**Hand-over from the hotel group visit**

They run their houses at night with one porter, who spends half the shift in lifts. They want a self-driving delivery robot: a closed, locked load space for room orders, an open tray on top, and a touch screen for the guests. We would list it as a catalogue product, 1,000 a year.

**Load.** 17 kg locked away, as two orders kept apart, each up to 200 x 200 x 150 mm. 3 kg on the tray, 950 to 1,150 mm above the floor; it must come off without tools. Half a litre of spilt soup must not reach the electronics. If power fails, staff must still get the order out.

**Building.** Carpet and stone, 1:12 ramps, 12 mm sills. At most 520 mm wide and 1,200 mm high. It must turn on the spot in a 750 mm circle. Corridors are narrow, so an opening door may sweep 100 mm at most beyond the robot's rear. Stair heads are open: it must stop short of them from full speed.

**Duty.** At least 0.8 m/s, 8 hours on a charge, full again in 6 hours. It must use our existing dock: two contacts 72 mm apart, 74 mm above the floor, 29.2 V, 8 A.

**Rough handling.** 125 N on the screen, 125 N pushing or pulling the shut door, 250 N leaning on the tray. Nothing may break, and it should stay on its wheels. It must stop when its nose touches something. It goes to assessment under ISO 13482, so the stop button must work even if the software hangs. Empty mass 60 kg at most; two people lift it into the van.

**Money and shop.** Works cost 5,000 euros at most. We cut and bend sheet, machine small parts and assemble. We have no welding shop, and cover tools are bought out, so each must earn its price within two years.

---

## What a laden robot on a ramp asks

I budget 50 kg empty, so 70 kg laden. On 1:12 the slope pulls with 70 x 9.81 x 0.083 = 57 N. With 14 N of rolling loss and 42 N to accelerate at 0.6 m/s², the wheels must push 113 N. On 170 mm tyres that is 113 x 0.085 / 2 = 4.8 N m each. Hub motors of 5 N m rated and 12 N m peak cover it without a gearbox. At 100 rpm they give 0.89 m/s.

Parked on that ramp, the robot needs 57 x 0.085 = 4.8 N m. The spring-applied brakes in the two hubs hold 8 N m.

## Turning in front of the lift

The 750 mm circle puts the drive axle near the middle. The furthest corner is then about 325 mm from the turning centre.

| Choice | Taken | Alternative | Why it loses |
|---|---|---|---|
| Drive axle | middle, castors at both ends | at the rear castors, 168 mm back | the nose swings at about 488 mm: a 975 mm circle |
| Wheel support | drive wheel and front castor on a rocker | six wheels on a rigid base | front castors on a 12 mm sill lift the drive wheels 12 x 194 / 371 = 6 mm off the floor |
| Door | two leaves | one leaf | it sweeps about 177 mm behind the tail; two sweep 46 mm |
| Door | two leaves | roll-up curtain | 456 mm of curtain must be stowed round the load space |
| Tower covers | vacuum-formed | injection-moulded | steel moulds for panels over 500 mm tall, against one-sided forming tools |

## Keeping six wheels on the floor

Each milled rocker turns on a cross axle 80 mm ahead of the drive axle. Five degrees of rocking lifts the front castor 177 x sin 5° = 15 mm above the drive wheel, enough for it to climb the sill. A shoulder screw with rubber rings ends the travel.

I estimate that 45 % of the weight rests on the drive wheels: 309 N laden. At a friction of 0.5 they can push 155 N on the level, against the ramp's 113 N. A slope moves weight to the rear castors, so grip there is to be tested. One wheel's 155 N bends the rocker's 32 x 20 mm web with 155 x 65 = 10 N m, or 4.7 MPa. The wheel stands 50 mm outboard and adds about 3 MPa of twist.

The price of rockers is nodding. The frame's weight holds its rear castors down with an estimated 35 N m when empty. Two light spring plungers add 3 N m at the start of a nod. Stiffer ones would unload the drive wheels on a sill. A damper on each side sets the castors down again.

## A load space that opens in a corridor

Two shelves separate the orders. Each carries a lift-out drip tray with about 225 mm square of flat floor. The lower space is 225 mm high; the upper has 171 mm under the hinge arms. The lower shelf and the door sill form a floor sealed with silicone.

A worm gear motor turns each leaf through a crank and a parallel link. Even a 1 kg leaf on the ramp asks only 9.81 x 0.083 x 0.06 = 0.05 N m; the motor is limited to 0.6. A clutch slips at 0.8 N m, below the gears' 1 N m rating. That is 7 N at the leaf's edge, and 0.8 / 0.0134 = 60 N in the link.

A solenoid bolt locks each leaf, so a pull never reaches the gears. A 125 N tug at the finger pull loads it with 125 x 108 / 84 = 161 N, against 600 N rated. Without power, a key lifts the bolt and the leaf is drawn open against the clutch.

## Seeing feet and stair heads

One lidar looks out of a 30 mm slot between base and tower, about 333 mm up, where it meets legs. Two slim posts bridge the slot and leave it 228 degrees. One lidar instead of two also serves the price.

Two drop sensors in the front corners look at the floor 440 mm ahead of the front castor wheels. The hub brakes alone give 8 / 0.085 / 70 = 1.3 m/s². Stopping takes 0.89² / 2.6 + 0.89 x 0.05 = 0.35 m. Down a 1:12 ramp they alone would give (94 - 57) / 70 = 0.53 m/s² and need 0.79 m. There the driver brakes with the motors too, by up to 2 N m each, or 47 N together: (94 + 47 - 57) / 70 = 1.2 m/s² takes 0.37 m.

A contact edge under the nose leads it by 3 mm and switches after 1.5 mm. The 1.5 mm left stops the robot only from creeping speed.

## Carrying a lean on the tray down to the base

Posts, sockets, studs and uprights share four vertical lines, 180 by 294 mm apart, so tray load does not bend the top cover. Thumb screws release the posts.

A 125 N shove on the screen acts 567 mm above the tower joint: 71 N m. The riser's outer bolt rows are only 66 mm apart and would see 1.1 kN alone. With the slot posts the base is 248 mm, and the pull falls to 286 N.

## Power, leads and the dock

A 25.6 V, 30 Ah iron-phosphate pack suits the dock's 29.2 V. It holds 768 Wh, or 8.5 h at a 90 W mean. It lies low on the pan and slides out at the tail.

Each motor lead rises through the pan 24 mm from the rocker's pivot, where it moves only 2 mm. The trunk, a USB-C lead, a sound lead and two aerial leads rise to the head through one grommet in the deck. All the tail's leads part at one 16-pole plug. The stop button's two contacts drop two relays in series, without software; the second also releases the brakes onto the wheels.

Motors, castors, dampers, battery, computer, driver, sensors, screen and locks are bought.

## Making it without a welder

| Pieces | Material | Process and what it asks |
|---|---|---|
| Pan, riser, tower floor, roof | mild steel, 4, 2.5, 3, 3 mm | laser, riser bent; bolted through taps and clinch nuts |
| Deck; battery rack, liner | aluminium 5052 | laser, the latter two bent; open sections |
| Shelves | stainless 304, 1.5 mm | laser and bend |
| Rockers, axle caps | aluminium 6061 | sawn bar, milled |
| Uprights; pillars, studs | aluminium 6061 | sawn; turned; tapped ends |
| Cross axle, tray posts | stainless 304 | turned |
| Tower panels, door leaves | ABS, 3 mm | vacuum-formed; one wall, no bosses, so rails are glued on; the back is screwed through its skin |
| Light strips | opal acrylic | vacuum-formed, routed |
| Base covers, fenders, top, pods, screen shells | ABS | injection-moulded; draft, cored lugs |
| Hinge arms, sill, door head, sockets | PA6-GF30 | injection-moulded; ribs and pockets |
| Tray | melamine | hot-pressed |

## Building and serving it

The pan takes castors, rack, axle, rockers and electronics; the deck closes it. Base covers follow, then the tower frame, doors, roof and shells. Screen, top and tray come next. The battery goes in last, and the tail closes its bay. Four screws take the tail off and expose battery and fuses with the robot standing.

## Verdict on the brief

| Target | Verdict |
|---|---|
| 17 + 3 kg | strength to be tested |
| Two orders, 200 x 200 x 150 | met: 225 square, 171 high at the tighter space |
| Tray height; removal | met: 1,044 mm; four thumb screws |
| Half a litre spilt | not met until the top is sealed, then to be tested: a level drip tray holds about 0.7 l, but on a ramp the sealed floor must catch part; soup off the open tray runs over the top's unsealed seams, above the head board, so a seal must be added there |
| Order out without power | met: key and finger pull |
| Width, height | met: 464 and 1,053 mm |
| Turning circle | 650 mm as drawn; to be checked with the castors moved: the rear swivels then stand 285 mm from the turning centre and their wheels reach 71 mm further, so they sweep 2 x (285 + 71) = 712 mm before any cover |
| Door sweep | met: 46 mm |
| 1:12 ramp | torque met: (57 + 14) x 0.085 / 2 = 3.0 of 5 N m rated at steady speed, and 4.8 of 12 N m peak while accelerating; grip, and rolling loss on carpet, to be tested |
| 12 mm sill | travel met for the front castors, 15 mm; with the drive wheels on the sill the rockers would turn 5.3°, slightly past their 5°, and squeeze the rubber rings, until the castors move as set out below, which brings it to about 4.7°; at a friction of 0.5 the climb needs a run-up, about 0.3 m/s, to be tested |
| Stop at stair heads | met on the level, 350 of 440 mm, which leaves the brakes 0.1 s to close; to be tested downhill, where the motors brake too: 370 of 440 mm, if the tyres grip at 94 + 47 = 141 N; should the driver fail there, the brakes alone need 790 mm and miss it: they must grow from 4 to over (70 x 1.0 + 57) x 0.085 / 2 = 5.4 N m each, plus an allowance for closing time |
| 0.8 m/s | met: 0.89 |
| 8 h | not shown: 8.5 h with a new pack is only 6 % over, on an estimated 90 W; the mean draw is to be measured, the pack enlarged to cover ageing, and its charging time worked out again |
| Charge in 6 h on the dock | met: 30 Ah / (8 - 2) A = 5 h, with 2 A for electronics; contacts 72 apart, 74 high |
| 125 N and 250 N, nothing breaks | to be tested |
| Stays on its wheels | missed at 125 N: with wheels blocked, 490 x 142 / 915 = 76 N on the screen tips the empty robot, and so do 92 N at the door's finger pull; a push there of 490 x 177 / 760 = 114 N tips it forward. The rear castors must move back by more than 125 x 915 / 490 - 142 = 91 mm, the front ones forward by more than 125 x 760 / 490 - 177 = 17 mm, and the drop sensors at both ends must look as much further out; nose, tail and turning circle are to be worked out again. Met for 250 N down on the tray's rear edge: 250 x 0.035 = 9 N m against 490 x 0.142 = 70 N m |
| Stops on contact | missed above 0.04 m/s; lidar, camera and range sensors must slow it first, and a deeper soft edge must cover the speed they let through, to be worked out within the turning circle |
| Stop button without software | met: its contacts feed the relay coils directly |
| ISO 13482 | to be tested |
| Cover tools paid back in two years | not costed; each tool's price is to be set against its saving on 2,000 robots |
| 60 kg | met on the 50 kg budget, 25 kg for each of two lifters; grips for them must be added |
| 5,000 euros | not costed, the parts list must be priced before release; formed tower panels, direct-drive hubs, one lidar and a bolted frame serve it |

Two more faults stay open. About 38 / 0.96 = 40 N forward on the empty robot's tray starts a nod, as do 70 N on the shut door at half height. Dampers that lock at standstill must keep the rockers from nodding under the brief's 125 N. The brake release for pushing needs battery power, so a robot with a flat battery stays braked. The hub brakes need a hand release, so that one porter can clear a corridor; it must spring back when let go, since the stop button cannot undo it and 57 N pull a laden robot down a ramp.

The model that follows still lacks the moved castors, the drop sensors' longer view, the locking dampers, the deeper soft edge, the stronger hub brakes, the larger pack, the top's seal, the lifting grips and the hand release. Its release must wait for them.

design.py (build123d, millimetres) builds the pieces and their assembly, and ends with product, the parts list, where each made piece names the folder of its shop programs. Its other words: bodies: what moves as one, the first standing still; joins: how the copies of a body hold; joints: a tree, each at 0 in the pose drawn; stops: copies that meet at the end of a range; loops: pins that close a linkage; followers: pushed along until they touch; rolls: how it runs on the floor; cables: drawn only; order: each copy with the way it comes from, and how far; show: about six seconds of the product at work; along: threaded on before the wire is fixed; carries: the load of its use; yearly: how many are made in a year; spec: the ratings, loads, sizes and flows of such a product; drives: what moves each axis; tools: tool points with their payload. Part 1 of 5:

FILE: design.py
"""Hotel delivery robot with a two-leaf rear door and an open top tray. x forward, y to its left, z up."""
import math
from functools import cache, partial

from build123d import *


SIDES = (-1, 1)  # right, left
WALL, SEAM, BOND = 3, 0.3, 0.2  # wall of the covers, gap between two covers, bond line
LINING = WALL + 0.19  # what lies against the inside of a formed cover keeps this far from its outside
THICK_BOND, PIP_D, PIP_TOP = WALL + 0.4, 4, LINING  # the wide tower sides are bonded with elastic glue, and pips keep its thickness
DRAFT, SHUT_OFF, RIB, BOSS_D = 1, 3, 2, 8  # of the mouldings: degrees, degrees where steel shuts on steel, a rib's root, a screw boss
FOOT_PIPS, HEAD_PIPS = (-55, -20, 15, 52), (-56, -20, 16, 27)
FAR = 1200

# ---- Tower skin
FOOT_Z, FLARE_Z, HEAD_Z = 367, 470, 900
REAR_X, HEAD_FRONT, FRONT_LEAN, HALF_WIDTH = -192, 129, 7.5, 171.5
FLARE_FRONT, FLARE_SIDE = 8, 8.5
SIDE_R, SIDE_X, REAR_R, FRONT_R, FRONT_CORNER, FOOT_CORNER, REAR_CORNER = 1500, -75, 900, 460, 39, 20, 42
HEAD_X = -38  # middle of the head, the pods and the tray
SEAM_Z, SEAM_SLOPE, TOP_Z, TOP_SLOPE = 909, 12, 933, 15.5  # heights at HEAD_X
RIM_LEAN, BEVEL, BEVEL_IN, BEVEL_FRONT = (-9, 24, 4), 41, 7.5, 136  # the top's rim leans in from the seam at the rear, the front and the sides; then a bevel runs up to the pane
BROW_X, BROW_Z, PANE_T, PANE_IN, PANE_REAR, TOP_T = -172, 987, 2, 9.5, -175, 2.5  # the arched rear edge: its foot and its crest
BACK_SEAM_X, FRONT_HALF = -170, 149
BACKING_LAP, BACKING_Z, TAPE_T = 12, (386, 856), 1  # a clear backing laps the seams on both sides of each light strip
STRIP_EDGE = [(160, FOOT_Z), (112, 460), (70, 886)]  # x, z of the light strip's rear edge
COLLAR_Z, COLLAR_R, CHIN_R, COLLAR_EDGE_Z, COLLAR_BLEND = 884, 90, 79, (863, 871), 14
POD_Z, POD_RING_D, POD_NECK_D, POD_CAP_D, POD_FACE_D, POD_HEIGHTS, POD_SCREWS = 849, 102, 76, 84, 66, (5, 8, 15, 32), 24
POD_T = 2.5
GRILLE_D, GRILLE_PITCH, GRILLE_Z, GRILLE_RINGS, RING_PITCH = 2, 6, (675, 566), 6, 4.5
ARC_RADIUS, ARC_PITCH, ARCS, ARC_HOLES, SIDE_HOLE = 66, 8.5, 7, 13, (-130, 603, 5)
UPPER_DOTS, LOWER_DOTS, DOT_PITCH = 2, 4, 11  # the dotted line that links the arcs and the two round fields

# ---- Base skin
SKIRT_Z, FENDER_Z, DECK_Z, FLOOR_Z, SLOT_X, SLOT_R = 47, 62, 318, 348, -47, 9
BASE_HALF, NOSE_HALF, FENDER_IN = 184, 98, 118
BASE_ROWS = [(-20, -256, 212, 105, 3000), (40, -252, 226, 105, 3000), (100, -242, 240, 105, 3000), (160, -218, 254, 103, 3000), (220, -200, 265, 75, 2900), (270, -194, 253, 38, 1800),
             (330, -193, 222, 30, 1500), (390, -193, 188, 30, 1500)]  # z, rear, front, front corner, crown of the side
NOSE_ROWS = [(10, 319), (50, 318), (85, 314), (130, 302), (214, 273), (DECK_Z, 234), (370, 214)]  # z, front
NOSE_R, NOSE_EDGE, NOSE_DEPTH, NOSE_BACK, NOSE_LEAN, NOSE_DRAFT = 430, 7, 50, 288, 19, 0.7  # its side walls end on a plane that leans back from this x
SIDE_LOW = 186  # behind the wheel the base side ends here, over the fender
ARCH_Z, ARCH_ANGLES = 32, (-12, 6, 20, 33, 46, 60, 75, 90, 115, 140, 165, 192)
FENDER_ROWS = {240: (225,), 220: (236, 236, 235, 234, 234), 200: (250, 249, 246, 242, 240), 178: (266, 266, 261, 252, 245, 244),
               150: (285, 286, 284, 276, 258, 246), 122: (301, 303, 301, 295, 271, 250, 248), 92: (311, 313, 313, 310, 281, 253, 250)}  # y: radii from the front, the last one holds
FACE_Y, FACE_R, FENDER_EDGE, WINDOW_R, WINDOW_Z = 232, 2500, 4, 199, 110
COVER_R, COVER_T, COVER_Z, COVER_SCREWS = 224.5, 3, 62.5, [(-198, 88), (198, 88), (0, 243)]
RECESS_R, RECESS, COVER_SINK = 228.5, 5.5, 2  # the wheel cover lies flush in a recess of the fender, with a gap round its edge
GLINT, GLINT_ANGLE = (16, 2.8, 5), 132  # the blue lamp in that gap
VENT, VENT_GRID, VENT_Z = (8.5, 2.5), (11, 5.5, 6, 4), 218
LENS_X, LENS_TOP, LENS_WEB, LENS_WEB_Y, LENS_WEB_TOP = 315, 204, 22, 101, 165  # its web: depth, outer face and upper end
SKIRT_T, SKIRT_W, SKIRT_IN = 15, 6.5, 2
# Under the nose a contact edge carries the skirt's line on. It leads by 3 in the middle and switches after 1.5: the rest stops the robot from the 0.04 m/s
# at which it creeps where lidar, camera or range sensors see something within a hand's width. Its steel rail hangs on two posts under the pan
BUMPER_X, BUMPER_END, BUMPER_W, BUMPER_FOOT = 319.5, 308, 16, 5  # its face in the middle and at the ends
RAIL_W, RAIL_T, RAIL_LUG, RAIL_POSTS, RAIL_POST_L = 14, 4, 16, [(274, 77)], 40
SKIRT_TOP, CORNER_ROWS = FENDER_Z - 0.15, (170, 221)  # one bond line under the fender; widths at the middle and the end of its corner
INSERT_Y, INSERT_Z, INSERT_SIZE, INSERT_R, INSERT_LAP, INSERT_BACK = 127, 272, (51, 74), (24, 10, 4), 3, 189  # radii: below outside, below inside, above
RIB_PITCH, RIBS, RIB_W, GROOVE, BLADE = 6.5, 10, 38, (2.5, 1.5), 1.2

# ---- Running gear
WHEEL_D, TYRE_W, TRACK, AXLE_D, AXLE_FLATS = 170, 45, 380, 16, 14
AXLE_Z = WHEEL_D / 2
CASTOR_H, CASTOR_HOLES = 96, 46
CASTORS = [(x, s * 120) for x in (203, -168) for s in SIDES]
PAN_T = 4
PAN_TOP = CASTOR_H + PAN_T
RAIL_Z = CASTOR_H - RAIL_POST_L - RAIL_T
# Its weight holds the frame on the rear castors with 35 N m, or 58 laden. Two preloaded plungers, which only just touch the pan on a level floor, add 3 N m from the
# start of a nod and 11 at its end: the rear castors stay down to 2.4 m/s2, laden, nearly twice what a stop asks. The plungers are light, since they unload the drive wheels on a step.
# A damper on each rocker sets the rear castors down again at about 0.1 m/s; its relief valve opens when a castor strikes a sill.
PIVOT_X, ROCK, CROSS_BAR, JOURNAL_D, END_PLAY = 80, 5, 20, 16, 0.2  # 5 degrees each way take a step of 15
PIVOT_Z = CASTOR_H - CROSS_BAR / 2
BUSH_D, BUSH_L, BUSH_FLANGE, BUSH_T, PIVOT_WASHER = 18, 12, 24, 1, (22, 2)  # flanged plain bush 16 x 18 x 12
ROCKER_Y, ROCKER_W, ROCKER_H, ROCKER_X, ROCKER_WEB, ROCKER_ROOT, ROCKER_TOP, LUG_W = 140, 32, 60, (-86, 226), 20, 3, 132, 30
LEG_W, CAP_H, CLAMP_GAP, CLAMP_SCREWS = 42, 20, 2, (28, 18)
CASTOR_PAD, PAD_SCREWS, PAD_ROOM = (60, 66, 6), (22, 0), 4
CHECK_X, CHECK_D, CHECK_L, CHECK_HOLE, CHECK_WASHER, STOP_RING = -40, 10, 40, 15, (20, 2), (24, 6)  # shoulder screw ISO 7379 10 x 40, with a rubber ring on each side of the pan
TRAVEL = (CHECK_L - PAN_T - CHECK_WASHER[1]) / 2 - STOP_RING[1]
CHECK_Z = PAN_TOP + TRAVEL + STOP_RING[1]
BUFFER_X, BUFFER_D, BUFFER_L, BUFFER_PIN, BUFFER_STROKE = -70, 16, 60, 8, 15  # the spring plunger in the rocker's tail
DAMPER_X, DAMPER_Z, DAMPER_TUBE, DAMPER_ROD, DAMPER_EYE, DAMPER_NECK, DAMPER_TAP = -52, (126, 232), (15, 58), (6, 60), (12, 5), 13, 9  # its eyes' heights; across, and long or wide
# A motor lead dips under the pan from the axle's end, and rises through a grommet close to the rocker's pivot, where it moves by 2 at most.
MOTOR_WAY, LEAD_TURN, LEAD_DIP, LEAD_NOTCH, AXLE_NOTCH = (56, 104), 96, 11, (28, 91), (28, 92)  # width and inner end of the notches in the rack's foot, and in the pan over the axle's end
PAN_HALF = [(291, 0), (283, 80), (273, 94), (266, 153), (248, 178), (228, 200), (216, 207), (160, 207), (99, 168), (99, 121), (38, 121), (38, 110), (AXLE_NOTCH[0] / 2, 110),
            *[(k * AXLE_NOTCH[0] / 2, AXLE_NOTCH[1]) for k in (1, -1)], (-AXLE_NOTCH[0] / 2, 110), (-24, 110), (-24, 158), (-98, 158),
            (-160, 207), (-212, 207), (-225, 125), (-225, 50), (-212, 50), (-212, 0)]
SHEET = 2
BRIDGE_Z, BRIDGE_T, BRIDGE_W, BRIDGE_FOOT, BRIDGE_SEAT = 252, 3, 64, (22, 99), PAN_TOP + SHEET
BRIDGE_Y, BRIDGE_EAR = 117, (120, 16)  # its wall; the span and height of the ears that carry the damper
BRIDGE_PROFILE = [(-90, BRIDGE_SEAT + BRIDGE_T / 2), (-BRIDGE_Y, BRIDGE_SEAT + BRIDGE_T / 2), (-BRIDGE_Y, BRIDGE_Z + BRIDGE_T / 2), (-216, BRIDGE_Z + BRIDGE_T / 2)]
DAMPER_SEATS = (ROCKER_Y - ROCKER_W / 2, BRIDGE_Y + BRIDGE_T / 2)  # y of the faces that its two pins stand on
DAMPER_Y = sum(DAMPER_SEATS) / 2
TAB_W, TAB_T, TAB_HOLES, TAB_DROP = 20, 3, (18, 31), 12
TAB_PROFILE = [(40, TAB_T / 2), (TAB_T / 2, TAB_T / 2), (TAB_T / 2, -21)]

# ---- Supply and controls
BATTERY, BATTERY_X, PAD_T, BATTERY_PORT = (280, 166, 120), -15, 3, (55, 190)  # lies on the pan, and slides out at the tail; y and z of its sockets
BAY, BAY_FOOT, RACK_X, RACK_SCREWS, AXLE_SCREWS = BATTERY[1] / 2 + 2, 32, (-111, 124), [(-95, 102), (112, 102)], [(PIVOT_X, 97), (PIVOT_X, 110)]
RACK_Z = PAN_TOP + BATTERY[2] + PAD_T + SHEET
KEEPER, KEEPER_T, KEEPER_HOLE = (28, 120, 50), 3, (18, 40)  # the angles at both ends of the battery: foot, width, height
DRIVER, DRIVER_X, DRIVER_HOLES = (97, 134, 31), 208, (70, 146)
COMPUTER, COMPUTER_X, COMPUTER_HOLES = (100, 124, 42), -55, (70, 136)
HUB, HUB_X, HUB_HOLES, HUB_TURN = (44, 90, 13), -105, (0, 102), 924  # under the high end of the top cover: 60 and more are free over its sockets, and the leads turn above their plugs
IMU, IMU_AT, IMU_HOLES = (22, 26, 10), (-118, 140), (0, 36)
# Two drop sensors look down from behind the corner inserts at the floor 440 ahead of the front castors and outboard of every wheel, so that this warning holds at any
# angle to an edge. From 0.89 m/s, with 50 ms for sensor and controller, the laden robot stands within 350 at 1.3 m/s2, which the brakes alone give too.
# Four more under the pan watch the floor close by, for starting, and for backing at 0.3 m/s. They stand far enough in for their beams, 25 degrees wide, to pass under bumper and tail.
LOOKOUT, LOOKOUT_AT, LOOKOUT_WINDOW = (14, 7, 12), (214, INSERT_Y, 291), (12, 12)  # its beam leaves 35 degrees down and 14 out
DROP, DROP_HOLES, DROP_DIP, DROP_SPOTS = (14, 18, 14), (0, 28), 30, [(165, 28, 0), (-115, 28, 180)]  # x, y, heading
LUG_T, PCB_T, STANDOFF_L, PORT = 2, 1.6, 8, (12, 9, 4)
POWER_BOARD, POWER_X, POWER_HOLES = (110, 160), 62, [(x, y) for x in (-50, 50) for y in (-75, 0, 75)]
HEAD_BOARD, HEAD_BOARD_X, HEAD_HOLES = (84, 120), -20, [(x, y) for x in (-37, 37) for y in (-55, 55)]
PILLAR_D, PILLARS, DECK_T = 16, [(x, s * 100) for x in (135, -122) for s in SIDES], 4
DECK_UNDER = DECK_Z - DECK_T
LIDAR_X, LIDAR_BASE, LIDAR_HEAD, LIDAR_HOLES, LIDAR_SCREWS = 150, (60, 60, 31), (56, 26), (46, 46), (40, 112)
LIDAR_Z = DECK_Z + 1 - LIDAR_BASE[2]
NOSE_TOP, NOSE_LOW, TAIL_TAB, TAIL_LOW, TAIL_SEAT = (210, 60), (277, 62), (-185, 66), (-232, 97), 4.5
SIDE_SCREWS, LUG_H = [(-130, 170), (-10, 170), (90, 162), (168, 150)], 13  # through the deck, into lugs of the base side
PANEL_X, PANEL_Z, PANEL_T, SOCKET_Y, SONAR_Y, SONAR_D = -190, 286, 3, 30, 96, 16
FAN, FAN_X, FAN_Z, FAN_HOLES = (60, 15), -183, 232, 50
CONTACT, CONTACT_X, CONTACT_Y, CONTACT_Z, DOCK_EYE = (40, 18, 4), -248, 36, 74, (12, 14)
CONTACT_SLEEVE, CONTACT_FLOAT, CONTACT_WASHER, TERMINAL, CONTACT_SPRING = (7, 8), 0.3, (12, 1), (8, 0.8, 10, 10), (9, 1)  # terminal: ring, thickness, tongue, barrel
# The fuses and the tail's plug hang under the deck, 50 inside the opening that the tail leaves.
SERVICE_X, FUSE_Y, FUSE_BLOCK, FUSE_HOLES, FUSE, FUSE_PITCH, FUSE_SUNK = -130, 32, (24, 48, 26), (0, 60), (12, 5, 19), 11, 5  # ATO blade fuses
TAIL_SOCKET_Y, TAIL_SOCKET, TAIL_SOCKET_HOLES, TAIL_PLUG = -42, (16, 40, 14), (0, 52), (11, 35, 20)
RED_LAMP = (-157, 335)
# Sockets on the two boards and on the bought units: x, y from the middle
POWER_PLUGS = {"battery": (30, 70), "drive": (30, -66), "dock": (-34, 72), "charge": (-14, 72), "switches": (-47, 40), "trunk": (-46, 18), "computer": (-47, -14), "bus": (-48, -28), "gauge": (-48, -39),
               "rear bus": (-48, -51), "fan": (-48, -63), "rear drop": (-36, -74), "front drop": (-19, -73), "bumper": (-4, -74), "halt": (8, -74), "front bus": (14, -64),
               "right lamp": (-37, -64), "left lamp": (-27, -64), "red lamp": (-16, -64), "right brake": (20, -54), "left brake": (20, -42)}
HEAD_PLUGS = {"trunk": (-34, 39), "sound": (-35, -39), "stop": (-34, 0), "right reed": (-35, -13), "left reed": (-35, 13), "right lock": (-34, -25), "left lock": (-34, 25), "right door": (-18, -53), "left door": (-18, 53),
              "right speaker": (0, -53), "left speaker": (0, 53), "right light": (18, -52), "left light": (18, 52), "screen": (35, 24), "hub": (35, -14)}
COMPUTER_PORTS = {"supply": (41, -48), "bus": (25, -48), "lidar": (9, -48), "hub": (-7, -48), "right aerial": (-23, -48), "driver": (41, 48), "sound": (-7, 48), "left aerial": (-23, 48), "inertial sensor": (-39, 48)}
DRIVER_PORTS = {"supply": (-18, -52), "right motor": (17, -52), "left motor": (17, 52), "computer": (-18, 52), "halt": (-36, -52)}
HUB_PORTS = {"supply": (-12, -14), "computer": (-12, -34), "top display": (-12, 14), "camera": (12, -14), "picture": (12, 14), "touch": (12, 34)}

# ---- Tower frame
RISER_X, RISER_L, RISER_T, RISER_SCREWS, JOINT_SCREWS = -115, 110, 2.5, (70, 256), [(x, s * 88) for x in (-148, -115, -82) for s in SIDES]
SLOT_POSTS = [(100, s * 100) for s in SIDES]  # carry the front of the tower, and leave the lidar 228 degrees
PLATE_T, ROOF_Z, ROOF_REAR, UPRIGHT, POST_X, POST_Y = 3, 862, -166, 20, (HEAD_X + 90, HEAD_X - 90), 147
FLOOR_TOP, ROOF_TOP = FLOOR_Z + PLATE_T, ROOF_Z + PLATE_T
POSTS = [(x, s * POST_Y) for x in POST_X for s in SIDES]
# The liner runs back to the door's jambs, and the shelves up to its front; the lower one and the sill make a closed floor. A bead of food-grade silicone seals these seams.
LINER_T, LINER_Z, LINER_X, SHELF_X, SHELF_Z, SHELF_DROP, COAT = 1.5, (375, 860), (-177.5, 85), (-160, 84), (400, 630), 13, 0.1
LINER_Y, LINER_BEVEL = POST_Y - UPRIGHT / 2 - COAT, 8  # each corner is two half bends: it wipes clean, and the long legs pass the brake's ram
LINER_HALF = [(LINER_X[0], LINER_Y - LINER_T / 2), (LINER_X[1] - LINER_BEVEL, LINER_Y - LINER_T / 2), (LINER_X[1], LINER_Y - LINER_T / 2 - LINER_BEVEL)]
DRIP, DRIP_X, DRIP_R, DRIP_DRAFT = (242, 242, 16), -38, 14, 8  # a tray on each shelf holds 0.7 litres, and lifts out level between the open leaves
TRUNK, RISE, SCREEN_WAY, CAMERA_WAY, LAMP_WAY = (-95, 0), (-79, POST_Y), (0, -16), (108, 0), (-70, -153)
DROP_WAY, REAR_WAY, COUPLER, COUPLER_D = (271, 0), (-122, -130), (-16, 148), 6.35  # SMA, 1/4-36
TRUNK_D, GROMMET_D, LEAD_D, LAMP_WAY_D = 36, 25, 20, 16  # each grommet passes the plugs of its leads
SIDE_PINS, SIDE_LUGS, FRONT_PIN, CHIN_LUG, TRIM_LUGS = [(-62, 158), (96, 152)], [(-55, 150), (22, 150)], (176, 45), (108, 64), [(-100, 163), (20, 160), (118, 150)]
LAMP_D, LAMP_L, LAMP_FOOT, LAMP_TOP, LAMP_Y = 10, 532, (141, FLOOR_Z - 3), (82, ROOF_Z + PLATE_T / 2), 144
LAMP_SEAT, RAIL_H, FOOT_D = (140.5, LAMP_Y), 10, 11
SPEAKER_SEAT = 7
MOTOR_LEAD_D, TIE_Z, CLIP, CLIP_X, CLIP_Z = 7, 160, (26, 14, 16), -79, (470, 780)

# ---- Rear door
DOOR_Z, DOOR_GAP, DOOR_HALF, OPENING_HALF, DOOR_SWING = (403, 859), 3, 131, 134.5, 111.5  # the open leaf lies against its jamb
HINGE_Y, HINGE_IN, PIN_D, PIN_L = 122, 8, 5, 24
HINGE_X = REAR_X + HINGE_Y ** 2 / (2 * REAR_R) + HINGE_IN
CRANK_R, CRANK_ANGLE, CRANK_BAR, LINK_L, LINK_T, LINK_W, LINK_Z, SHOULDER_L = 24, 34, (12, 8), 52, 5, 12, 825, 6
# A friction clutch between each gear motor and its crank slips both ways at 0.8 N m, between the motor's limit of 0.6 and the gears' rating of 1.
# That is 7 N at the leaf's edge, and 60 N in the link at most.
CLUTCH_D, CLUTCH_H, CLUTCH_HUB, CLUTCH_SCREWS, LINK_HOLE = 22, 12, (16, 8), (13, 0), PIN_D + 0.25
PULL, PULL_Y, PULL_Z = (60, 12, 10), 14, 760
STILE, STILE_WALL, STILE_Y, STILE_L, STILE_PEG, LIP_X, LIP_W, LIP_H = 15, 1.5, 12.5, 452, (5, 3), -173.5, 44, 12
SILL_LEG, BACK_SCREWS, DOOR_HEAD_SCREW, REED_X, REED_Y = (-173.5, HINGE_Y), [(80, 384), (80, 875)], (-155, 75), -180, 44
HEAD_LUG_T, MAGNET, MAGNET_Y, MAGNET_Z, BUTTRESS = WALL, (6, 6), 37, 858, (15.5, 19.5)
LOCK, LOCK_AT, LOCK_HOLES, BOLT_D, BOLT_OUT, BOLT_STROKE, BOLT_PLAY, HASP = (18, 30, 42), (-156, 38), (0, 21), 8, 15, 10, 0.5, (18, 45)
# Without power, a quarter turn of the staff's key in the back lifts a bolt by the head of its stem, and the leaf is drawn open by its pull against the clutch.
RELEASE_Y, RELEASE_Z, RELEASE_D, RELEASE_L, RELEASE_PLUG, RELEASE_CAM, CAM_DEPTH, CAM_GAP, CAM_SQUARE, STEM_D, STEM_HEAD = 45, 915, 16, 18, 11, (12, 2), 28.5, 0.5, 4.5, 4, (20, 2)
STOP_Z, STOP_GRIP, MOTOR_HOLES = 905, 4.5, [(x, y) for x in (-25, 8) for y in (-9, 9)]

# ---- Screen and tray
SCREEN, SCREEN_AT, SCREEN_LEAN, GLASS = (266, 172, 19), (172, 915.5), 13, (244, 150, 9)
BEZEL, BEZEL_T, HOUSING_T, BEZEL_SCREWS, BEZEL_SEAT = (240, 140, 12), 2, 2.5, (252, 158), 15.5  # its window and its depth
VESA, VESA_UP, ARM_W, ARM_T, ARM_SCREWS = 75, 10, 95, 3, (18, 66)  # VESA 75
CAMERA, CAMERA_AT, CAMERA_DOWN, CAMERA_EARS, CAMERA_WINDOW = (36, 14, 12), (131.5, 821), 25, (122, 26, 824), (32, 13, 817)
NOTICE, NOTICE_X, NOTICE_GLASS, NOTICE_FLOOR, NOTICE_SCREWS = (71.6, 185.6, 8), -133, (62, 176, 6), 1.5, (0, 120)
TRAY, TRAY_R, TRAY_Z, TRAY_T, TRAY_FLARE, TRAY_PAD = (278, 378, 13), 42, 1040, 2.5, 25, 1.5  # its lip flares at this angle
POST_D, POST_SEAT, SOCKET_D, SOCKET_H, FOOT_SCREW, PIN_H = 16, 13, 28, 34, 19, 24
FOOT_PEG, FOOT_T, FOOT_SEAT, SOCKET_BORE = (3.6, 1.8), 4, 0, 19.6
PAD_D, PAD_DROP, STUD_D, RING_SCREW, RING_D, RING_WIRE = 12, 18, 14, (5, 20), 28, 2.4

CLEAR = {3: 3.4, 4: 4.5, 5: 5.5, 6: 6.6}
SINK = {4: 9, 5: 11.2}  # ISO 10642
CLINCH = {4: (5.4, 7.9, 2), 5: (6.4, 8.7, 2), 6: (8.75, 11, 4)}  # hole, body, height
PILOT, TAP_CLEAR = 2.8, 4  # for tapping screws of 3.5
SLIM_PILOT, SLIM_CLEAR, SLIM_BOSS = 2.3, 3.4, 6.2  # for those of 2.9, which hold the back in ribs
LOW, HIGH = (Align.CENTER, Align.CENTER, Align.MIN), (Align.CENTER, Align.CENTER, Align.MAX)
UP, DOWN, FORE, AFT, FLIP = (0, 0, 1), (0, 0, -1), (1, 0, 0), (-1, 0, 0), Rot(180, 0, 0)
ACROSS = Rot(-90, 0, 0)  # z along +y
PULLS = {"x": Plane.YZ, "y": Plane.ZX, "z": Plane.XY}


# ======== Places
def tan(degrees):
    return math.tan(math.radians(degrees))


def polar(radius, degrees):
    return radius * math.cos(math.radians(degrees)), radius * math.sin(math.radians(degrees))


def about(middle, size):
    return middle - size / 2, middle + size / 2


def both(*spots):
    """Each spot on the right and on the left."""
    return [(p[0], s * p[1], *p[2:]) for s in SIDES for p in spots]


def grid(x, y, pitch):
    return [(x + dx, y + dy) for dx in sorted({-pitch[0] / 2, pitch[0] / 2}) for dy in sorted({-pitch[1] / 2, pitch[1] / 2})]


def shifted(spots, x):
    return [(x + dx, y) for dx, y in spots]


def level(spots, z):
    return [(x, y, z) for x, y in spots]


def aim(origin, way, across=None):
    return Location(Plane(origin, x_dir=across, z_dir=way))


def half_turn(s):
    """Takes a right-hand piece of the running gear to side s."""
    return Rot(0, 0, 90 + 90 * s)


def seam_z(x):
    return SEAM_Z - (x - HEAD_X) * tan(SEAM_SLOPE)


def top_z(x):
    return round(TOP_Z - (x - HEAD_X) * tan(TOP_SLOPE))


def on_top(x):
    return Pos(x, 0, TOP_Z - (x - HEAD_X) * tan(TOP_SLOPE)) * Rot(0, TOP_SLOPE, 0)


def on_side(s, z):
    """On the tower's side under the middle of the head: z outward, y up."""
    way = Vector(HEAD_X - SIDE_X, s * math.sqrt(SIDE_R ** 2 - (HEAD_X - SIDE_X) ** 2), 0).normalized()
    return aim(Vector(SIDE_X, s * (HALF_WIDTH - SIDE_R), z) + way * SIDE_R, way, Vector(UP).cross(way))


def on_back(y, z):
    way = Vector(-math.sqrt(REAR_R ** 2 - y * y), y, 0).normalized()
    return aim(Vector(REAR_X + REAR_R, 0, z) + way * REAR_R, way)


def on_fender(x, z, out=0):
    """On the crowned face of the right fender: y inward."""
    return Pos(0, FACE_R - FACE_Y, z) * Rot(0, 0, math.degrees(math.asin(x / FACE_R))) * Pos(0, -FACE_R - out, 0)


def hat(x, half, foot, rim_z, crown_z):
    """Middle line of a hat section."""
    return [(x - half - foot, rim_z), (x - half, rim_z), (x - half, crown_z), (x + half, crown_z), (x + half, rim_z), (x + half + foot, rim_z)]


def lamp_at(s):
    foot, top = (Vector(x, s * LAMP_Y, z) for x, z in (LAMP_FOOT, LAMP_TOP))
    return aim(foot, top - foot)


def crank_pin(s, x=HINGE_X):
    dx, dy = polar(CRANK_R, -CRANK_ANGLE)
    return x + dx, s * (HINGE_Y + dy)


def lookout_at(s):
    """The window of a drop sensor behind a corner insert."""
    x, y, z = LOOKOUT_AT
    return aim((x, s * y, z), FORE, (0, 1, 0))


def door_motor_at(s):
    return Pos(HINGE_X + LINK_L, s * HINGE_Y, ROOF_TOP) * Rot(0, 180, 0)


SEAM_AT = Pos(HEAD_X, 0, SEAM_Z) * Rot(0, SEAM_SLOPE, 0)
TOP_AT = on_top(HEAD_X) * Pos(-HEAD_X, 0, 0)
NOSE_AT = Pos(NOSE_BACK, 0, FENDER_Z) * Rot(0, -NOSE_LEAN, 0)
GLASS_AT = aim((SCREEN_AT[0], 0, SCREEN_AT[1]), (1, 0, tan(SCREEN_LEAN)), (0, 1, 0))
SCREEN_BACK = GLASS_AT * Pos(0, 0, -SCREEN[2])
CAMERA_PLACE = aim((CAMERA_AT[0], 0, CAMERA_AT[1]), (1, 0, -tan(CAMERA_DOWN)), (0, 1, 0))
TABS = [on_fender(x, z + TAB_DROP, -RECESS - WALL) for x, z in COVER_SCREWS]
TAIL_TABS = [Pos(x, s * y, z) * Rot(0, 0, -90) for (x, y), z in ((TAIL_TAB, DECK_UNDER - TAB_T), (TAIL_LOW, PAN_TOP)) for s in SIDES]
TAIL_SCREWS = [tab * Pos(0, -TAIL_SEAT, -TAB_DROP) * Rot(90, 0, 0) for tab in TAIL_TABS]
CHEEK_SONAR = (221, INSERT_Y, INSERT_Z - 1.5 * RIB_PITCH)
DROPS = [Pos(x, s * y, CASTOR_H) * Rot(0, 0, s * heading) * FLIP for x, y, heading in DROP_SPOTS for s in SIDES]
KEEPERS = [Pos(BATTERY_X, 0, PAN_TOP) * Rot(0, 0, angle) * Pos(BATTERY[0] / 2 + PAD_T, 0) for angle in (0, 180)]
DOOR_MID = sum(DOOR_Z) / 2
STILES = [Pos(REAR_X + REAR_R, 0, DOOR_MID) * Rot(0, 0, -s * math.degrees(math.asin(STILE_Y / REAR_R))) * Pos(LINING + STILE / 2 - REAR_R, 0) for s in SIDES]
ARM_X = CHIN_LUG[0] - 6
ARM_Z, ARM_TOP = ROOF_TOP + ARM_T / 2, (SCREEN_BACK * Pos(0, VESA_UP + ARM_W / 2, -ARM_T / 2)).position
ARM_PROFILE = [(ARM_X - 18, ARM_Z), (ARM_TOP.X + (ARM_TOP.Z - ARM_Z) * tan(SCREEN_LEAN), ARM_Z), (ARM_TOP.X, ARM_TOP.Z)]
SHELF_Y = LINER_Y - 1.5 * LINER_T - COAT
FOLDS = {  # plane, middle line, thickness, span along the plane's normal
    "rack": (Plane.YZ, hat(0, BAY, BAY_FOOT, PAN_TOP + SHEET / 2, RACK_Z - SHEET / 2), SHEET, RACK_X),
    "keeper": (Plane.XZ, [(KEEPER[0], KEEPER_T / 2), (KEEPER_T / 2, KEEPER_T / 2), (KEEPER_T / 2, KEEPER[2])], KEEPER_T, about(0, KEEPER[1])),
    "bridge": (Plane.YZ, BRIDGE_PROFILE, BRIDGE_T, (-BRIDGE_W / 2, BRIDGE_W / 2)),
    "tab": (Plane.YZ, TAB_PROFILE, TAB_T, (-TAB_W / 2, TAB_W / 2)),
    "lidar": (Plane.YZ, hat(0, 42, 24, DECK_UNDER - SHEET / 2, LIDAR_Z - SHEET / 2), SHEET, (LIDAR_X - 33, LIDAR_X + 33)),
    "riser": (Plane.YZ, hat(0, 110, 30, DECK_Z + RISER_T / 2, FLOOR_Z - RISER_T / 2), RISER_T, (RISER_X - RISER_L / 2, RISER_X + RISER_L / 2)),
    "liner": (Plane.XY, [(x, -y) for x, y in LINER_HALF] + LINER_HALF[::-1], LINER_T, LINER_Z),
    "shelf": (Plane.YZ, [(-SHELF_Y, -22), (-SHELF_Y, -LINER_T / 2), (SHELF_Y, -LINER_T / 2), (SHELF_Y, -22)], LINER_T, SHELF_X),
    "arm": (Plane.XZ, ARM_PROFILE, ARM_T, (-ARM_W / 2, ARM_W / 2)),
}
TAB_SPOTS = [tuple((half_turn(s) * tab * Pos(0, y)).position) for s in SIDES for tab in TABS for y in TAB_HOLES]
TAIL_TAB_NUTS, TAIL_TAB_TAPS = ([tuple((tab * Pos(0, y)).position)[:2] for tab in pair for y in TAB_HOLES] for pair in (TAIL_TABS[:2], TAIL_TABS[2:]))
CASTOR_STUDS = [p for x, y in CASTORS for p in grid(x, y, (CASTOR_HOLES, CASTOR_HOLES))]
PAD_MIDDLE = CASTORS[1][1] + (CASTOR_PAD[1] - CASTOR_PAD[0]) / 2
PAD_TAPS = {6: grid(0, CASTORS[1][1] - ROCKER_Y, PAD_SCREWS)}
BRIDGE_STUDS = both(BRIDGE_FOOT, (-BRIDGE_FOOT[0], BRIDGE_FOOT[1]))
KEEPER_SCREWS = [tuple((at * Pos(spot)).position)[:2] for at in KEEPERS for spot in both(KEEPER_HOLE)]
DROP_SCREWS = [tuple((at * Pos(spot)).position)[:2] for at in DROPS for spot in grid(0, 0, DROP_HOLES)]
PAN_WAYS = [DROP_WAY, *both(MOTOR_WAY), REAR_WAY]
EAR_TAPS = [aim((k * DAMPER_X, -DAMPER_SEATS[1], DAMPER_Z[1]), (0, -1, 0)) for k in SIDES]
SERVICE_SCREWS = grid(SERVICE_X, FUSE_Y, FUSE_HOLES) + grid(SERVICE_X, TAIL_SOCKET_Y, TAIL_SOCKET_HOLES)
PAN_TAPS = {4: both(*RACK_SCREWS) + grid(DRIVER_X, 0, DRIVER_HOLES) + TAIL_TAB_TAPS + [p[:2] for p in TAB_SPOTS if p[2] < BRIDGE_Z], 3: DROP_SCREWS + grid(*IMU_AT, IMU_HOLES)}
BRIDGE_NUTS = [p[:2] for p in TAB_SPOTS if p[2] > BRIDGE_Z]
ROOF_NUTS = both(*SIDE_LUGS, CHIN_LUG, DOOR_HEAD_SCREW) + grid(ARM_X, 0, ARM_SCREWS) + grid(HUB_X, 0, HUB_HOLES)
LOCK_SCREWS = [p for x, y in both(LOCK_AT) for p in grid(x, y, LOCK_HOLES)]
MOTOR_SCREWS = [tuple((door_motor_at(s) * Pos(x, y)).position)[:2] for s in SIDES for x, y in MOTOR_HOLES]
DECK_COVER_SCREWS = both(NOSE_TOP, *SIDE_SCREWS)


# ======== Features, added to the open builder
def slab(x=(-FAR, FAR), y=(-FAR, FAR), z=(-FAR, FAR)):
    (x0, x1), (y0, y1), (z0, z1) = sorted(x), sorted(y), sorted(z)
    return Solid.make_box(x1 - x0, y1 - y0, z1 - z0, Plane((x0, y0, z0)))


def holes(d, spots, depth=None):
    """Holes down the z of each spot: through all, or blind."""
    with Locations(*spots):
        Cylinder(d / 2, depth or 2 * FAR, align=HIGH if depth else Align.CENTER, mode=Mode.SUBTRACT)


def bosses(d, spots, height):
    with Locations(*spots):
        Cylinder(d / 2, height, align=LOW)


def turned(*outline):
    """A body of revolution about z from r, z points."""
    return Solid.revolve(Face(Wire.make_polygon([(r, 0, z) for r, z in outline])), 360, Axis.Z)


def drawn(outline, way, draft=DRAFT):
    """A flat outline drawn out along way, narrower as it goes."""
    face, way = Face(outline), Vector(way)
    return Solid.extrude_taper(face if face.normal_at().dot(way) > 0 else -face, way, draft)


def pad(x, y, z, along="z", r=0, draft=DRAFT):
    """A block with draft and round corners. It narrows along that axis, from the first of its two sizes to the second."""
    u, v, (start, end) = {"x": (y, z, x), "y": (z, x, y), "z": (x, y, z)}[along]
    (u0, u1), (v0, v1) = sorted(u), sorted(v)
    outline = Wire.make_polygon([(u0, v0, start), (u1, v0, start), (u1, v1, start), (u0, v1, start)])
    outline = Face(outline).fillet_2d(r, outline.vertices()).outer_wire() if r else outline
    return drawn(PULLS[along] * outline, PULLS[along].z_dir * (end - start), draft)


def stump(d, tip, way, length, draft=DRAFT):
    """A boss with draft: d across at its tip, and wider along way. With a length over its seat, it is also the core of a boss."""
    return aim(tip, way) * turned((0, 0), (d / 2, 0), (d / 2 + length * tan(draft), length), (0, length))


def rounded(pocket, way, r=1):
    """A pocket's core, with round edges but for those at its mouth, which looks along way."""
    mouth = pocket.faces().sort_by(Axis((0, 0, 0), way))[-1].edges()
    return pocket.fillet(r, [edge for edge in pocket.edges() if edge not in mouth])


def cored(d, places, depth, draft=0.6):
    """Moulded holes down the z of each place, d across half way."""
    with Locations(*places):
        add(stump(d - depth * tan(draft), (0, 0, -depth), UP, depth, draft), mode=Mode.SUBTRACT)


def lug(at, reach):
    """A screw lug that is drawn along its x, toward the cover's wall. The screw enters down its z."""
    return at * pad((reach, -BOSS_D / 2), about(0, BOSS_D + 0.6), (-LUG_H, 1), "x", draft=0.6) & at * slab(z=(-FAR, 0))


def lug_pocket(at, reach, z):
    """Between a lug's screw and the wall: it keeps the wall from sinking."""
    return at * pad((BOSS_D / 2 - 0.5, reach), about(0, BOSS_D - 2 * RIB + 0.4), z, draft=0.6)


def prism(face, way):
    return Solid.extrude(face, Vector(way) * FAR)


def polygon(plane, points):
    return Face(Wire.make_polygon([plane.from_local_coords(p) for p in points]))


def folded(name):
    """Bent sheet with an inside radius of one thickness."""
    plane, line, t, (start, end) = FOLDS[name]
    with BuildPart() as sheet:
        with BuildSketch(plane.offset(start)):
            with BuildLine():
                FilletPolyline(*line, radius=1.5 * t)
                offset(amount=t / 2, kind=Kind.INTERSECTION)
            make_face()
            for tip, inner in ((line[0], line[1]), (line[-1], line[-2])):  # square ends
                way = Vector(tip) - Vector(inner)
                with Locations(Location(tip, math.degrees(math.atan2(way.Y, way.X)))):
                    Rectangle(t, 2 * t, align=(Align.MIN, Align.CENTER), mode=Mode.SUBTRACT)
        extrude(amount=end - start, dir=plane.z_dir)
    return sheet.part


def left_hand(shape):
    with BuildPart() as piece:
        add(shape)
        mirror(about=Plane.XZ, mode=Mode.REPLACE)
    return piece.part


# ======== Skin
def plan(z, rear, front, half, corner, wall=0.0, crown=SIDE_R):
    """Level outline: crowned front, sides and back, with round corners."""
    def meet(a, ra, b, rb, way):
        d, u = (b - a).length, (b - a).normalized()
        along = (ra * ra - rb * rb + d * d) / (2 * d)
        return a + u * along + Vector(-u.Y, u.X) * way * math.sqrt(ra * ra - along * along)

    def arc(centre, p, q):
        return p, centre + ((p + q) / 2 - centre).normalized() * (p - centre).length, q

    side, nose, tail = Vector(SIDE_X, half - crown), Vector(front - FRONT_R, 0), Vector(rear + REAR_R, 0)
    a, b = meet(side, crown - corner, nose, FRONT_R - corner, -1), meet(side, crown - REAR_CORNER, tail, REAR_R - REAR_CORNER, 1)
    p = [c + (c - big).normalized() * (r - wall) for c, big, r in ((a, nose, corner), (a, side, corner), (b, side, REAR_CORNER), (b, tail, REAR_CORNER))]
    left = [arc(a, p[0], p[1]), arc(side, p[1], p[2]), arc(b, p[2], p[3])]
    right = [[Vector(v.X, -v.Y) for v in points[::-1]] for points in left[::-1]]
    arcs = [arc(nose, right[-1][-1], p[0]), *left, arc(tail, p[3], right[0][0]), *right]
    return Wire([Edge.make_three_point_arc(*(v + Vector(0, 0, z) for v in points)) for points in arcs])


def tower_row(z):
    flare = (max(FLARE_Z - z, 0) / (FLARE_Z - FOOT_Z)) ** 2
    return REAR_X, HEAD_FRONT + (HEAD_Z - z) * tan(FRONT_LEAN) + FLARE_FRONT * flare, HALF_WIDTH + FLARE_SIDE * flare, FRONT_CORNER + (FOOT_CORNER - FRONT_CORNER) * flare


@cache
def tower(wall=0.0):
    return Solid.make_loft([plan(z, *tower_row(z), wall) for z in range(340, 1000, 40)])


@cache
def base(wall=0.0):
    sections = []
    for k, (z, rear, front, corner, crown) in enumerate(BASE_ROWS):
        a, b = BASE_ROWS[max(k - 1, 0)], BASE_ROWS[min(k + 1, len(BASE_ROWS) - 1)]
        rear_more, front_more = (wall * (math.hypot(1, (b[i] - a[i]) / (b[0] - a[0])) - 1) for i in (1, 2))  # a leaning wall is wider when cut level
        sections.append(plan(z, rear + rear_more, front - front_more, BASE_HALF, corner, wall, crown))
    return Solid.make_loft(sections)


def deck_outline(more=0.0):
    return Face(plan(0, REAR_X - 1, 228, BASE_HALF, 31, WALL + 1.2 - more))


def floor_outline(more=0.0):
    return Face(plan(0, *tower_row(FOOT_Z), WALL + 1 - more))


def trim_body(wall=0.0):
    return Solid.make_loft([plan(DECK_Z, REAR_X - 1, 226 - 0.07 * wall, BASE_HALF, FOOT_CORNER, wall), plan(FOOT_Z, *tower_row(FOOT_Z), wall)])


@cache
def nose(wall=0.0):
    sections = []
    for z, front in NOSE_ROWS:
        with BuildSketch(Plane.XY.offset(z)) as section:
            with Locations((front - NOSE_R, 0)):
                Circle(NOSE_R - wall)
            back = NOSE_BACK - (z - FENDER_Z) * tan(NOSE_LEAN)  # the side walls have their draft from here
            edge = [(x, NOSE_HALF - wall - (x - back) * tan(NOSE_DRAFT)) for x in (front - NOSE_DEPTH - wall, front + 10)]
            Polygon(*[(x, -y) for x, y in edge], *edge[::-1], align=None, mode=Mode.INTERSECT)
            fillet(section.vertices().group_by(Axis.X)[-1], NOSE_EDGE - wall)
        sections.append(section.sketch.face().outer_wire())
    return Solid.make_loft(sections)


@cache
def arch(wall=0.0):
    """The right fender as a full body, running out past its face and its lower edge."""
    edges = []
    if wall:  # the skin's own sections, each drawn in by the wall
        skin = arch().faces().filter_by(GeomType.BSPLINE).sort_by(SortBy.AREA)[-1]
        for row in range(13):
            spots = [(k / 40, row / 12) for k in range(41)]
            normals = [Vector(n.X, 0, n.Z) for n in (skin.normal_at(*spot) for spot in spots)]
            edges.append(Edge.make_spline([skin.position_at(*spot) - n * (wall / n.length ** 2) for spot, n in zip(spots, normals)], parameters=list(range(41))))
    else:
        for y, radii in FENDER_ROWS.items():
            spots = [polar(radii[min(k, len(radii) - 1)], angle) for k, angle in enumerate(ARCH_ANGLES)]
            edges.append(Edge.make_spline([(x, -y, ARCH_Z + z) for x, z in spots], parameters=list(ARCH_ANGLES)))
    return Solid.make_loft([Wire([edge, Edge.make_line(edge @ 1, edge @ 0)]) for edge in edges])


def crown(out=0.0):
    """What lies behind the fender's crowned face."""
    return Solid.make_cylinder(FACE_R + out, FAR, Plane((0, FACE_R - FACE_Y, -FAR / 2)))


@cache
def fender_body(wall=0.0):
    with BuildPart() as body:
        add(arch(wall))
        add(crown(-wall), mode=Mode.INTERSECT)
        face = body.faces().filter_by(GeomType.CYLINDER)[0]
        fillet([e for e in face.edges() if e.bounding_box().max.Z > ARCH_Z], FENDER_EDGE - wall)
    return body.part


@cache
def top_body(wall=0.0):
    """The top cover as a full body. Its rim leans in from the seam and runs on a little below it, and rises to an arch at the rear."""
    rear, front, half, corner = tower_row(seam_z(HEAD_FRONT))
    rear, front = ((x - HEAD_X) / math.cos(math.radians(SEAM_SLOPE)) + HEAD_X for x in (rear, front))
    back, ahead, side = map(tan, RIM_LEAN)
    rims = [SEAM_AT * Pos(-HEAD_X, 0, 0) * plan(h, rear + h * back, front - h * ahead, half - h * side, corner, wall) for h in (-12, 60)]
    deep, sunk = 50, wall * (PANE_T + TOP_T) / WALL
    foot = Vector(BROW_X - wall * math.sqrt(2), (on_top(BROW_X)).position.Z)
    with BuildPart() as body:
        add(TOP_AT * drawn(top_outline(-deep, BEVEL_IN - deep * tan(BEVEL) + wall * math.hypot(1, tan(BEVEL))), (0, 0, deep - sunk), BEVEL))
        brow = Solid.extrude(polygon(Plane.XZ.offset(-FAR / 2), [foot + (30, -30), foot + (-40, 40), foot + (-40, -30)]), (0, -FAR, 0))
        add(brow & aim((-FAR / 2, 0, BROW_Z - REAR_R), FORE, (0, 1, 0)) * Solid.make_cylinder(REAR_R - wall, FAR))
        add(Solid.make_loft(rims), mode=Mode.INTERSECT)
    return body.part


def top_outline(z, inset):
    """In the plane of the top."""
    return plan(z, REAR_X - 12, BEVEL_FRONT, HALF_WIDTH, FRONT_CORNER, inset)


def strip_x(z):
    (x0, z0), (x1, z1) = STRIP_EDGE[:2] if z < STRIP_EDGE[1][1] else STRIP_EDGE[1:]
    return x0 + (x1 - x0) * (z - z0) / (z1 - z0)

def outline_of(name):
    """Trim outlines of the formed covers, as seen along their pull."""
    low, knee = FOOT_Z + SEAM, STRIP_EDGE[1]
    with BuildSketch(Plane.YZ if name in ("front", "back") else Plane.XZ) as outline:
        if name in ("side", "strip"):
            gap, end = (0, BACK_SEAM_X) if name == "side" else (BOND, 200)
            edge = [(strip_x(z) + gap, z) for z in (low, knee[1], seam_z(STRIP_EDGE[2][0]) - SEAM)]
            Polygon(*edge, (end, seam_z(end) - SEAM), (end, low), align=None)
            fillet(outline.vertices().sort_by_distance((*knee, 0))[0], 150 - gap)
        elif name in ("backing", "tape"):
            rear, front = ([(strip_x(z) + k * BACKING_LAP, z) for z in (BACKING_Z[0], knee[1], BACKING_Z[1])] for k in (-1, 1))
            Polygon(*rear, *(front[::-1] if name == "tape" else [(200, z) for z in BACKING_Z[::-1]]), align=None)
            fillet([v for v in outline.vertices() if BACKING_Z[0] + 1 < v.Y < BACKING_Z[1] - 1], 150)
        elif name == "front":
            Polygon((-FRONT_HALF, low), (FRONT_HALF, low), (FRONT_HALF, COLLAR_EDGE_Z[1]), (CHIN_R, COLLAR_EDGE_Z[0]), (-CHIN_R, COLLAR_EDGE_Z[0]), (-FRONT_HALF, COLLAR_EDGE_Z[1]), align=None)
            with Locations((0, COLLAR_Z)):
                Circle(COLLAR_R, mode=Mode.SUBTRACT)
            fillet([v for v in outline.vertices() if v.Y > HEAD_Z - 50 and COLLAR_R - 10 < abs(v.X) < COLLAR_R - 0.1], COLLAR_BLEND)
        elif name == "back":
            with BuildLine():
                rim = ThreePointArc((-165, seam_z(BACK_SEAM_X) - 1), (0, seam_z(REAR_X + WALL) - SEAM), (165, seam_z(BACK_SEAM_X) - 1))
                Polyline(rim @ 1, (165, low), (-165, low), rim @ 0)
            make_face()
            with Locations((0, sum(DOOR_Z) / 2)):
                RectangleRounded(2 * OPENING_HALF, DOOR_Z[1] - DOOR_Z[0] + 2 * DOOR_GAP, DOOR_GAP + 0.5, mode=Mode.SUBTRACT)
        else:  # the fender's window
            with Locations((0, ARCH_Z)):
                Circle(WINDOW_R)
            with Locations((0, WINDOW_Z)):
                Rectangle(FAR, FAR, align=(Align.CENTER, Align.MIN), mode=Mode.INTERSECT)
            fillet(outline.vertices(), 12)
    return outline.sketch.face()


def grille():
    """x, z of the sound holes in a tower side: arcs under the pod and two round fields, linked by a dotted line."""
    radii = [ARC_RADIUS + k * ARC_PITCH for k in range(ARCS + UPPER_DOTS)]
    arcs = [polar(r, math.degrees((k - (ARC_HOLES - 1) / 2) * GRILLE_PITCH / r) - 90) for r in radii[:ARCS] for k in range(ARC_HOLES)]
    field = [(0, 0)] + [polar(ring * RING_PITCH, 90 + 72 * k / ring) for ring in range(1, GRILLE_RINGS + 1) for k in range(5 * ring)]
    dots = [POD_Z - r for r in radii[ARCS:]] + [sum(GRILLE_Z) / 2 + (k - (LOWER_DOTS - 1) / 2) * DOT_PITCH for k in range(LOWER_DOTS)]
    return [(HEAD_X + x, POD_Z + z) for x, z in arcs] + [(HEAD_X + x, middle + z) for middle in GRILLE_Z for x, z in field] + [(HEAD_X, z) for z in dots]


SIDE_HOLES = [(x, z, GRILLE_D) for x, z in grille()] + [SIDE_HOLE, (HEAD_X, POD_Z, 20)] + [(HEAD_X + k * POD_SCREWS, POD_Z, 4.2) for k in SIDES]
BACK_HOLES = [(on_back(s * y, z), SLIM_CLEAR) for y, z in BACK_SCREWS for s in SIDES] + [(on_back(0, STOP_Z), 22.3)]  # 22 mm push button
BACK_HOLES += [(on_back(s * RELEASE_Y, RELEASE_Z), RELEASE_D + 0.3) for s in SIDES]


def pierce(places):
    """Holes through one wall, square to it."""
    add([place * Pos(0, 0, -2 * WALL) * Solid.make_cylinder(d / 2, 3 * WALL) for place, d in places], mode=Mode.SUBTRACT)


# ======== Formed covers
@cache
def make_side_right():
    with BuildPart() as side:
        add(tower() & prism(outline_of("side"), (0, -1, 0)))
        add(tower(WALL), mode=Mode.SUBTRACT)
        add([Solid.make_cylinder(d / 2, 30, Plane((x, 15 - HALF_WIDTH, z), z_dir=(0, -1, 0))) for x, z, d in SIDE_HOLES], mode=Mode.SUBTRACT, clean=False)
    return side.part


def make_side_left():
    return left_hand(make_side_right())


@cache
def make_strip_right():
    with BuildPart() as strip:
        add(tower() & prism(Pos(0, -FRONT_HALF - SEAM, 0) * outline_of("strip"), (0, -1, 0)))
        add(tower(WALL), mode=Mode.SUBTRACT)
    return strip.part


def make_strip_left():
    return left_hand(make_strip_right())


def behind_strip(outline, depth, thick):
    with BuildPart() as layer:
        add(tower(depth) & prism(Pos(0, BACKING_LAP - FRONT_HALF, 0) * outline_of(outline), (0, -1, 0)))
        add(tower(depth + thick), mode=Mode.SUBTRACT)
    return layer.part


@cache
def make_tape_right():
    return behind_strip("tape", WALL, TAPE_T)


@cache
def make_backing_right():
    """Taped across the seam of the side and the light strip. Its other edge lies behind the front's."""
    return behind_strip("backing", WALL + TAPE_T, WALL)


def make_backing_left():
    return left_hand(make_backing_right())


def make_front():
    with BuildPart() as front:
        add(tower() & prism(outline_of("front"), FORE))
        add(tower(WALL), mode=Mode.SUBTRACT)
    return front.part


def make_back():
    with BuildPart() as back:
        add(tower() & prism(Pos(BACK_SEAM_X - SEAM, 0, 0) * outline_of("back"), AFT))
        add(tower(WALL), mode=Mode.SUBTRACT)
        pierce(BACK_HOLES)
    return back.part


def back_body(wall=0.0):
    return Solid.make_cylinder(REAR_R - wall, 2 * FAR, Plane((REAR_X + REAR_R, 0, -FAR)))


def make_leaf():
    with BuildPart() as leaf:
        add(slab((REAR_X - 1, 0), (1, DOOR_HALF), about(0, DOOR_Z[1] - DOOR_Z[0])))
        add(back_body(), mode=Mode.INTERSECT)
        add(back_body(WALL), mode=Mode.SUBTRACT)
    return leaf.part


@cache
def fender_edge(y):
    """The rear and the front point of the right fender's lower edge at this width."""
    rim = max(section(fender_body(), Plane.XY.offset(FENDER_Z), mode=Mode.PRIVATE).faces(), key=lambda f: f.area).outer_wire()
    xs = [v.X for v in rim.intersect(Edge.make_line((-FAR, -y, FENDER_Z), (FAR, -y, FENDER_Z))).vertices()]
    return (min(xs), -y), (max(xs), -y)


@cache
def make_skirt_right():
    """A band tucked under the fender and the lens, from the tail to the contact edge: arcs through points of their lower edge."""
    rows = [fender_edge(y) for y in (FENDER_IN, *CORNER_ROWS, NOSE_HALF)]
    with BuildPart() as skirt:
        with BuildSketch(Plane.XY.offset(SKIRT_TOP - SKIRT_T)) as band:
            with BuildLine():
                ThreePointArc(*(row[0] for row in rows[:3]))
                ThreePointArc(rows[2][0], (0, 1 - FACE_Y), rows[2][1])
                ThreePointArc(*(rows[k][1] for k in (2, 1, 3)))
                Polyline(rows[3][1], (rows[3][1][0], -NOSE_HALF + 30), (rows[0][0][0], -NOSE_HALF + 30), rows[0][0])
            make_face()
            fillet(band.vertices().sort_by(Axis.Y)[:2], 14)
            offset(amount=-SKIRT_IN)
            offset(amount=-SKIRT_W, mode=Mode.SUBTRACT)
            for y, side in ((FENDER_IN, Align.MAX), (NOSE_HALF + SEAM, Align.MIN)):
                with Locations((0, -y)):
                    Rectangle(FAR, FAR, align=(side, Align.MIN), mode=Mode.SUBTRACT)
        extrude(amount=SKIRT_T)
    return skirt.part


def front_band(outer, inner):
    """A level band under the nose, between two distances behind the contact edge's face."""
    half, sag = NOSE_HALF - SEAM, BUMPER_X - BUMPER_END
    radius = round((half ** 2 + sag ** 2) / (2 * sag))
    with BuildSketch() as band:
        with Locations((BUMPER_X - radius, 0)):
            Circle(radius - outer)
            Circle(radius - inner, mode=Mode.SUBTRACT)
        Rectangle(FAR, 2 * half, align=(Align.MIN, Align.CENTER), mode=Mode.INTERSECT)
    return band.sketch


RAIL_EDGE = BUMPER_W - BUMPER_FOOT


def make_bumper_rail():
    x, y = RAIL_POSTS[0]
    with BuildPart() as rail:
        face = front_band(RAIL_EDGE, RAIL_EDGE + RAIL_W)
        with BuildSketch():
            add(face)
            with Locations(*both((x + RAIL_LUG / 2, y))):
                SlotCenterToCenter(RAIL_LUG, RAIL_LUG)
        extrude(amount=RAIL_T, dir=UP)
        holes(CLEAR[5], both(*RAIL_POSTS))
    return rail.part


# ======== Moulded covers of the base
def above_deck():
    return prism(Pos(0, 0, DECK_UNDER) * deck_outline(SEAM), UP)


NOSE_LUGS = [Pos(x, y, DECK_UNDER) for x, y in both(NOSE_TOP)] + [Pos(x, y, PAN_TOP) * FLIP for x, y in both(NOSE_LOW)]
SIDE_LUGS_AT = [Pos(x, -y, DECK_UNDER) * Rot(0, 0, -90) for x, y in SIDE_SCREWS]


def make_nose():
    with BuildPart() as piece:
        add(nose() & slab(z=(FENDER_Z, DECK_Z)) & NOSE_AT * slab(x=(0, FAR)))
        add(nose(WALL) & Pos(NOSE_TOP[0], 0, DECK_Z - WALL + 0.5) * Rot(0, 2, 0) * slab(z=(-FAR, 0)), mode=Mode.SUBTRACT)
        add(above_deck(), mode=Mode.SUBTRACT)
        for at, pocket in zip(NOSE_LUGS, [(-LUG_H - 1, -RIB)] * 2 + [(1, RIB - LUG_H)] * 2):  # all four are cored from below
            add((lug(at, 36) - lug_pocket(at, 40, pocket)) & nose(1).fuse(at * slab((-BOSS_D, BOSS_D), about(0, 20), about(0, 40))))
        cored(PILOT, NOSE_LUGS, LUG_H - 1.5)
    return piece.part


def insert_outline(more=0.0, x=0.0):
    with BuildSketch(Plane.YZ.offset(x)) as window:
        with Locations((-INSERT_Y, INSERT_Z)):
            Rectangle(INSERT_SIZE[0] + 2 * more, INSERT_SIZE[1] + 2 * more)
        (outside, inside), above = (window.vertices().group_by(Axis.Y)[end].sort_by(Axis.X) for end in (0, -1))
        for corners, radius in zip(([outside], [inside], above), INSERT_R):
            fillet([window.vertices().sort_by_distance(corner)[0] for corner in corners], radius + more)
    return window.sketch.face().outer_wire()


def insert_window():
    """It opens forward."""
    return drawn(insert_outline(1.5, 300), (-110, 0, 0), 1.2)


@cache
def make_base_side_right():
    """Side and cheek in one, from the tail to the nose. Its lower edge follows the fender."""
    zone = slab(y=(-FAR, -FENDER_IN), z=(SIDE_LOW, DECK_Z)).fuse(slab((0, FAR), (-FAR, -NOSE_HALF - SEAM), (SIDE_LOW - 20, DECK_Z)))
    with BuildPart() as side:
        add(base() & zone)
        add(base(WALL), mode=Mode.SUBTRACT)
        add(arch(-0.7), mode=Mode.SUBTRACT)
        add(insert_window(), mode=Mode.SUBTRACT)
        add([lug(at, 20) & base(1) for at in SIDE_LUGS_AT])
        add([lug_pocket(at, BOSS_D, (0, RIB - LUG_H)) for at in SIDE_LUGS_AT], mode=Mode.SUBTRACT)
        cored(PILOT, SIDE_LUGS_AT, LUG_H - 1.5)
    return side.part


def make_base_side_left():
    return left_hand(make_base_side_right())


def behind_insert():
    return Pos(INSERT_BACK, 0, DECK_Z) * Rot(0, -22, 0) * slab(x=(-FAR, 0))


def lookout_window():
    (x, y, z), (wide, high) = LOOKOUT_AT, LOOKOUT_WINDOW
    return pad((x, x + 30), about(-y, wide), (z + 1 - high, z + 1), "x", draft=-SHUT_OFF)
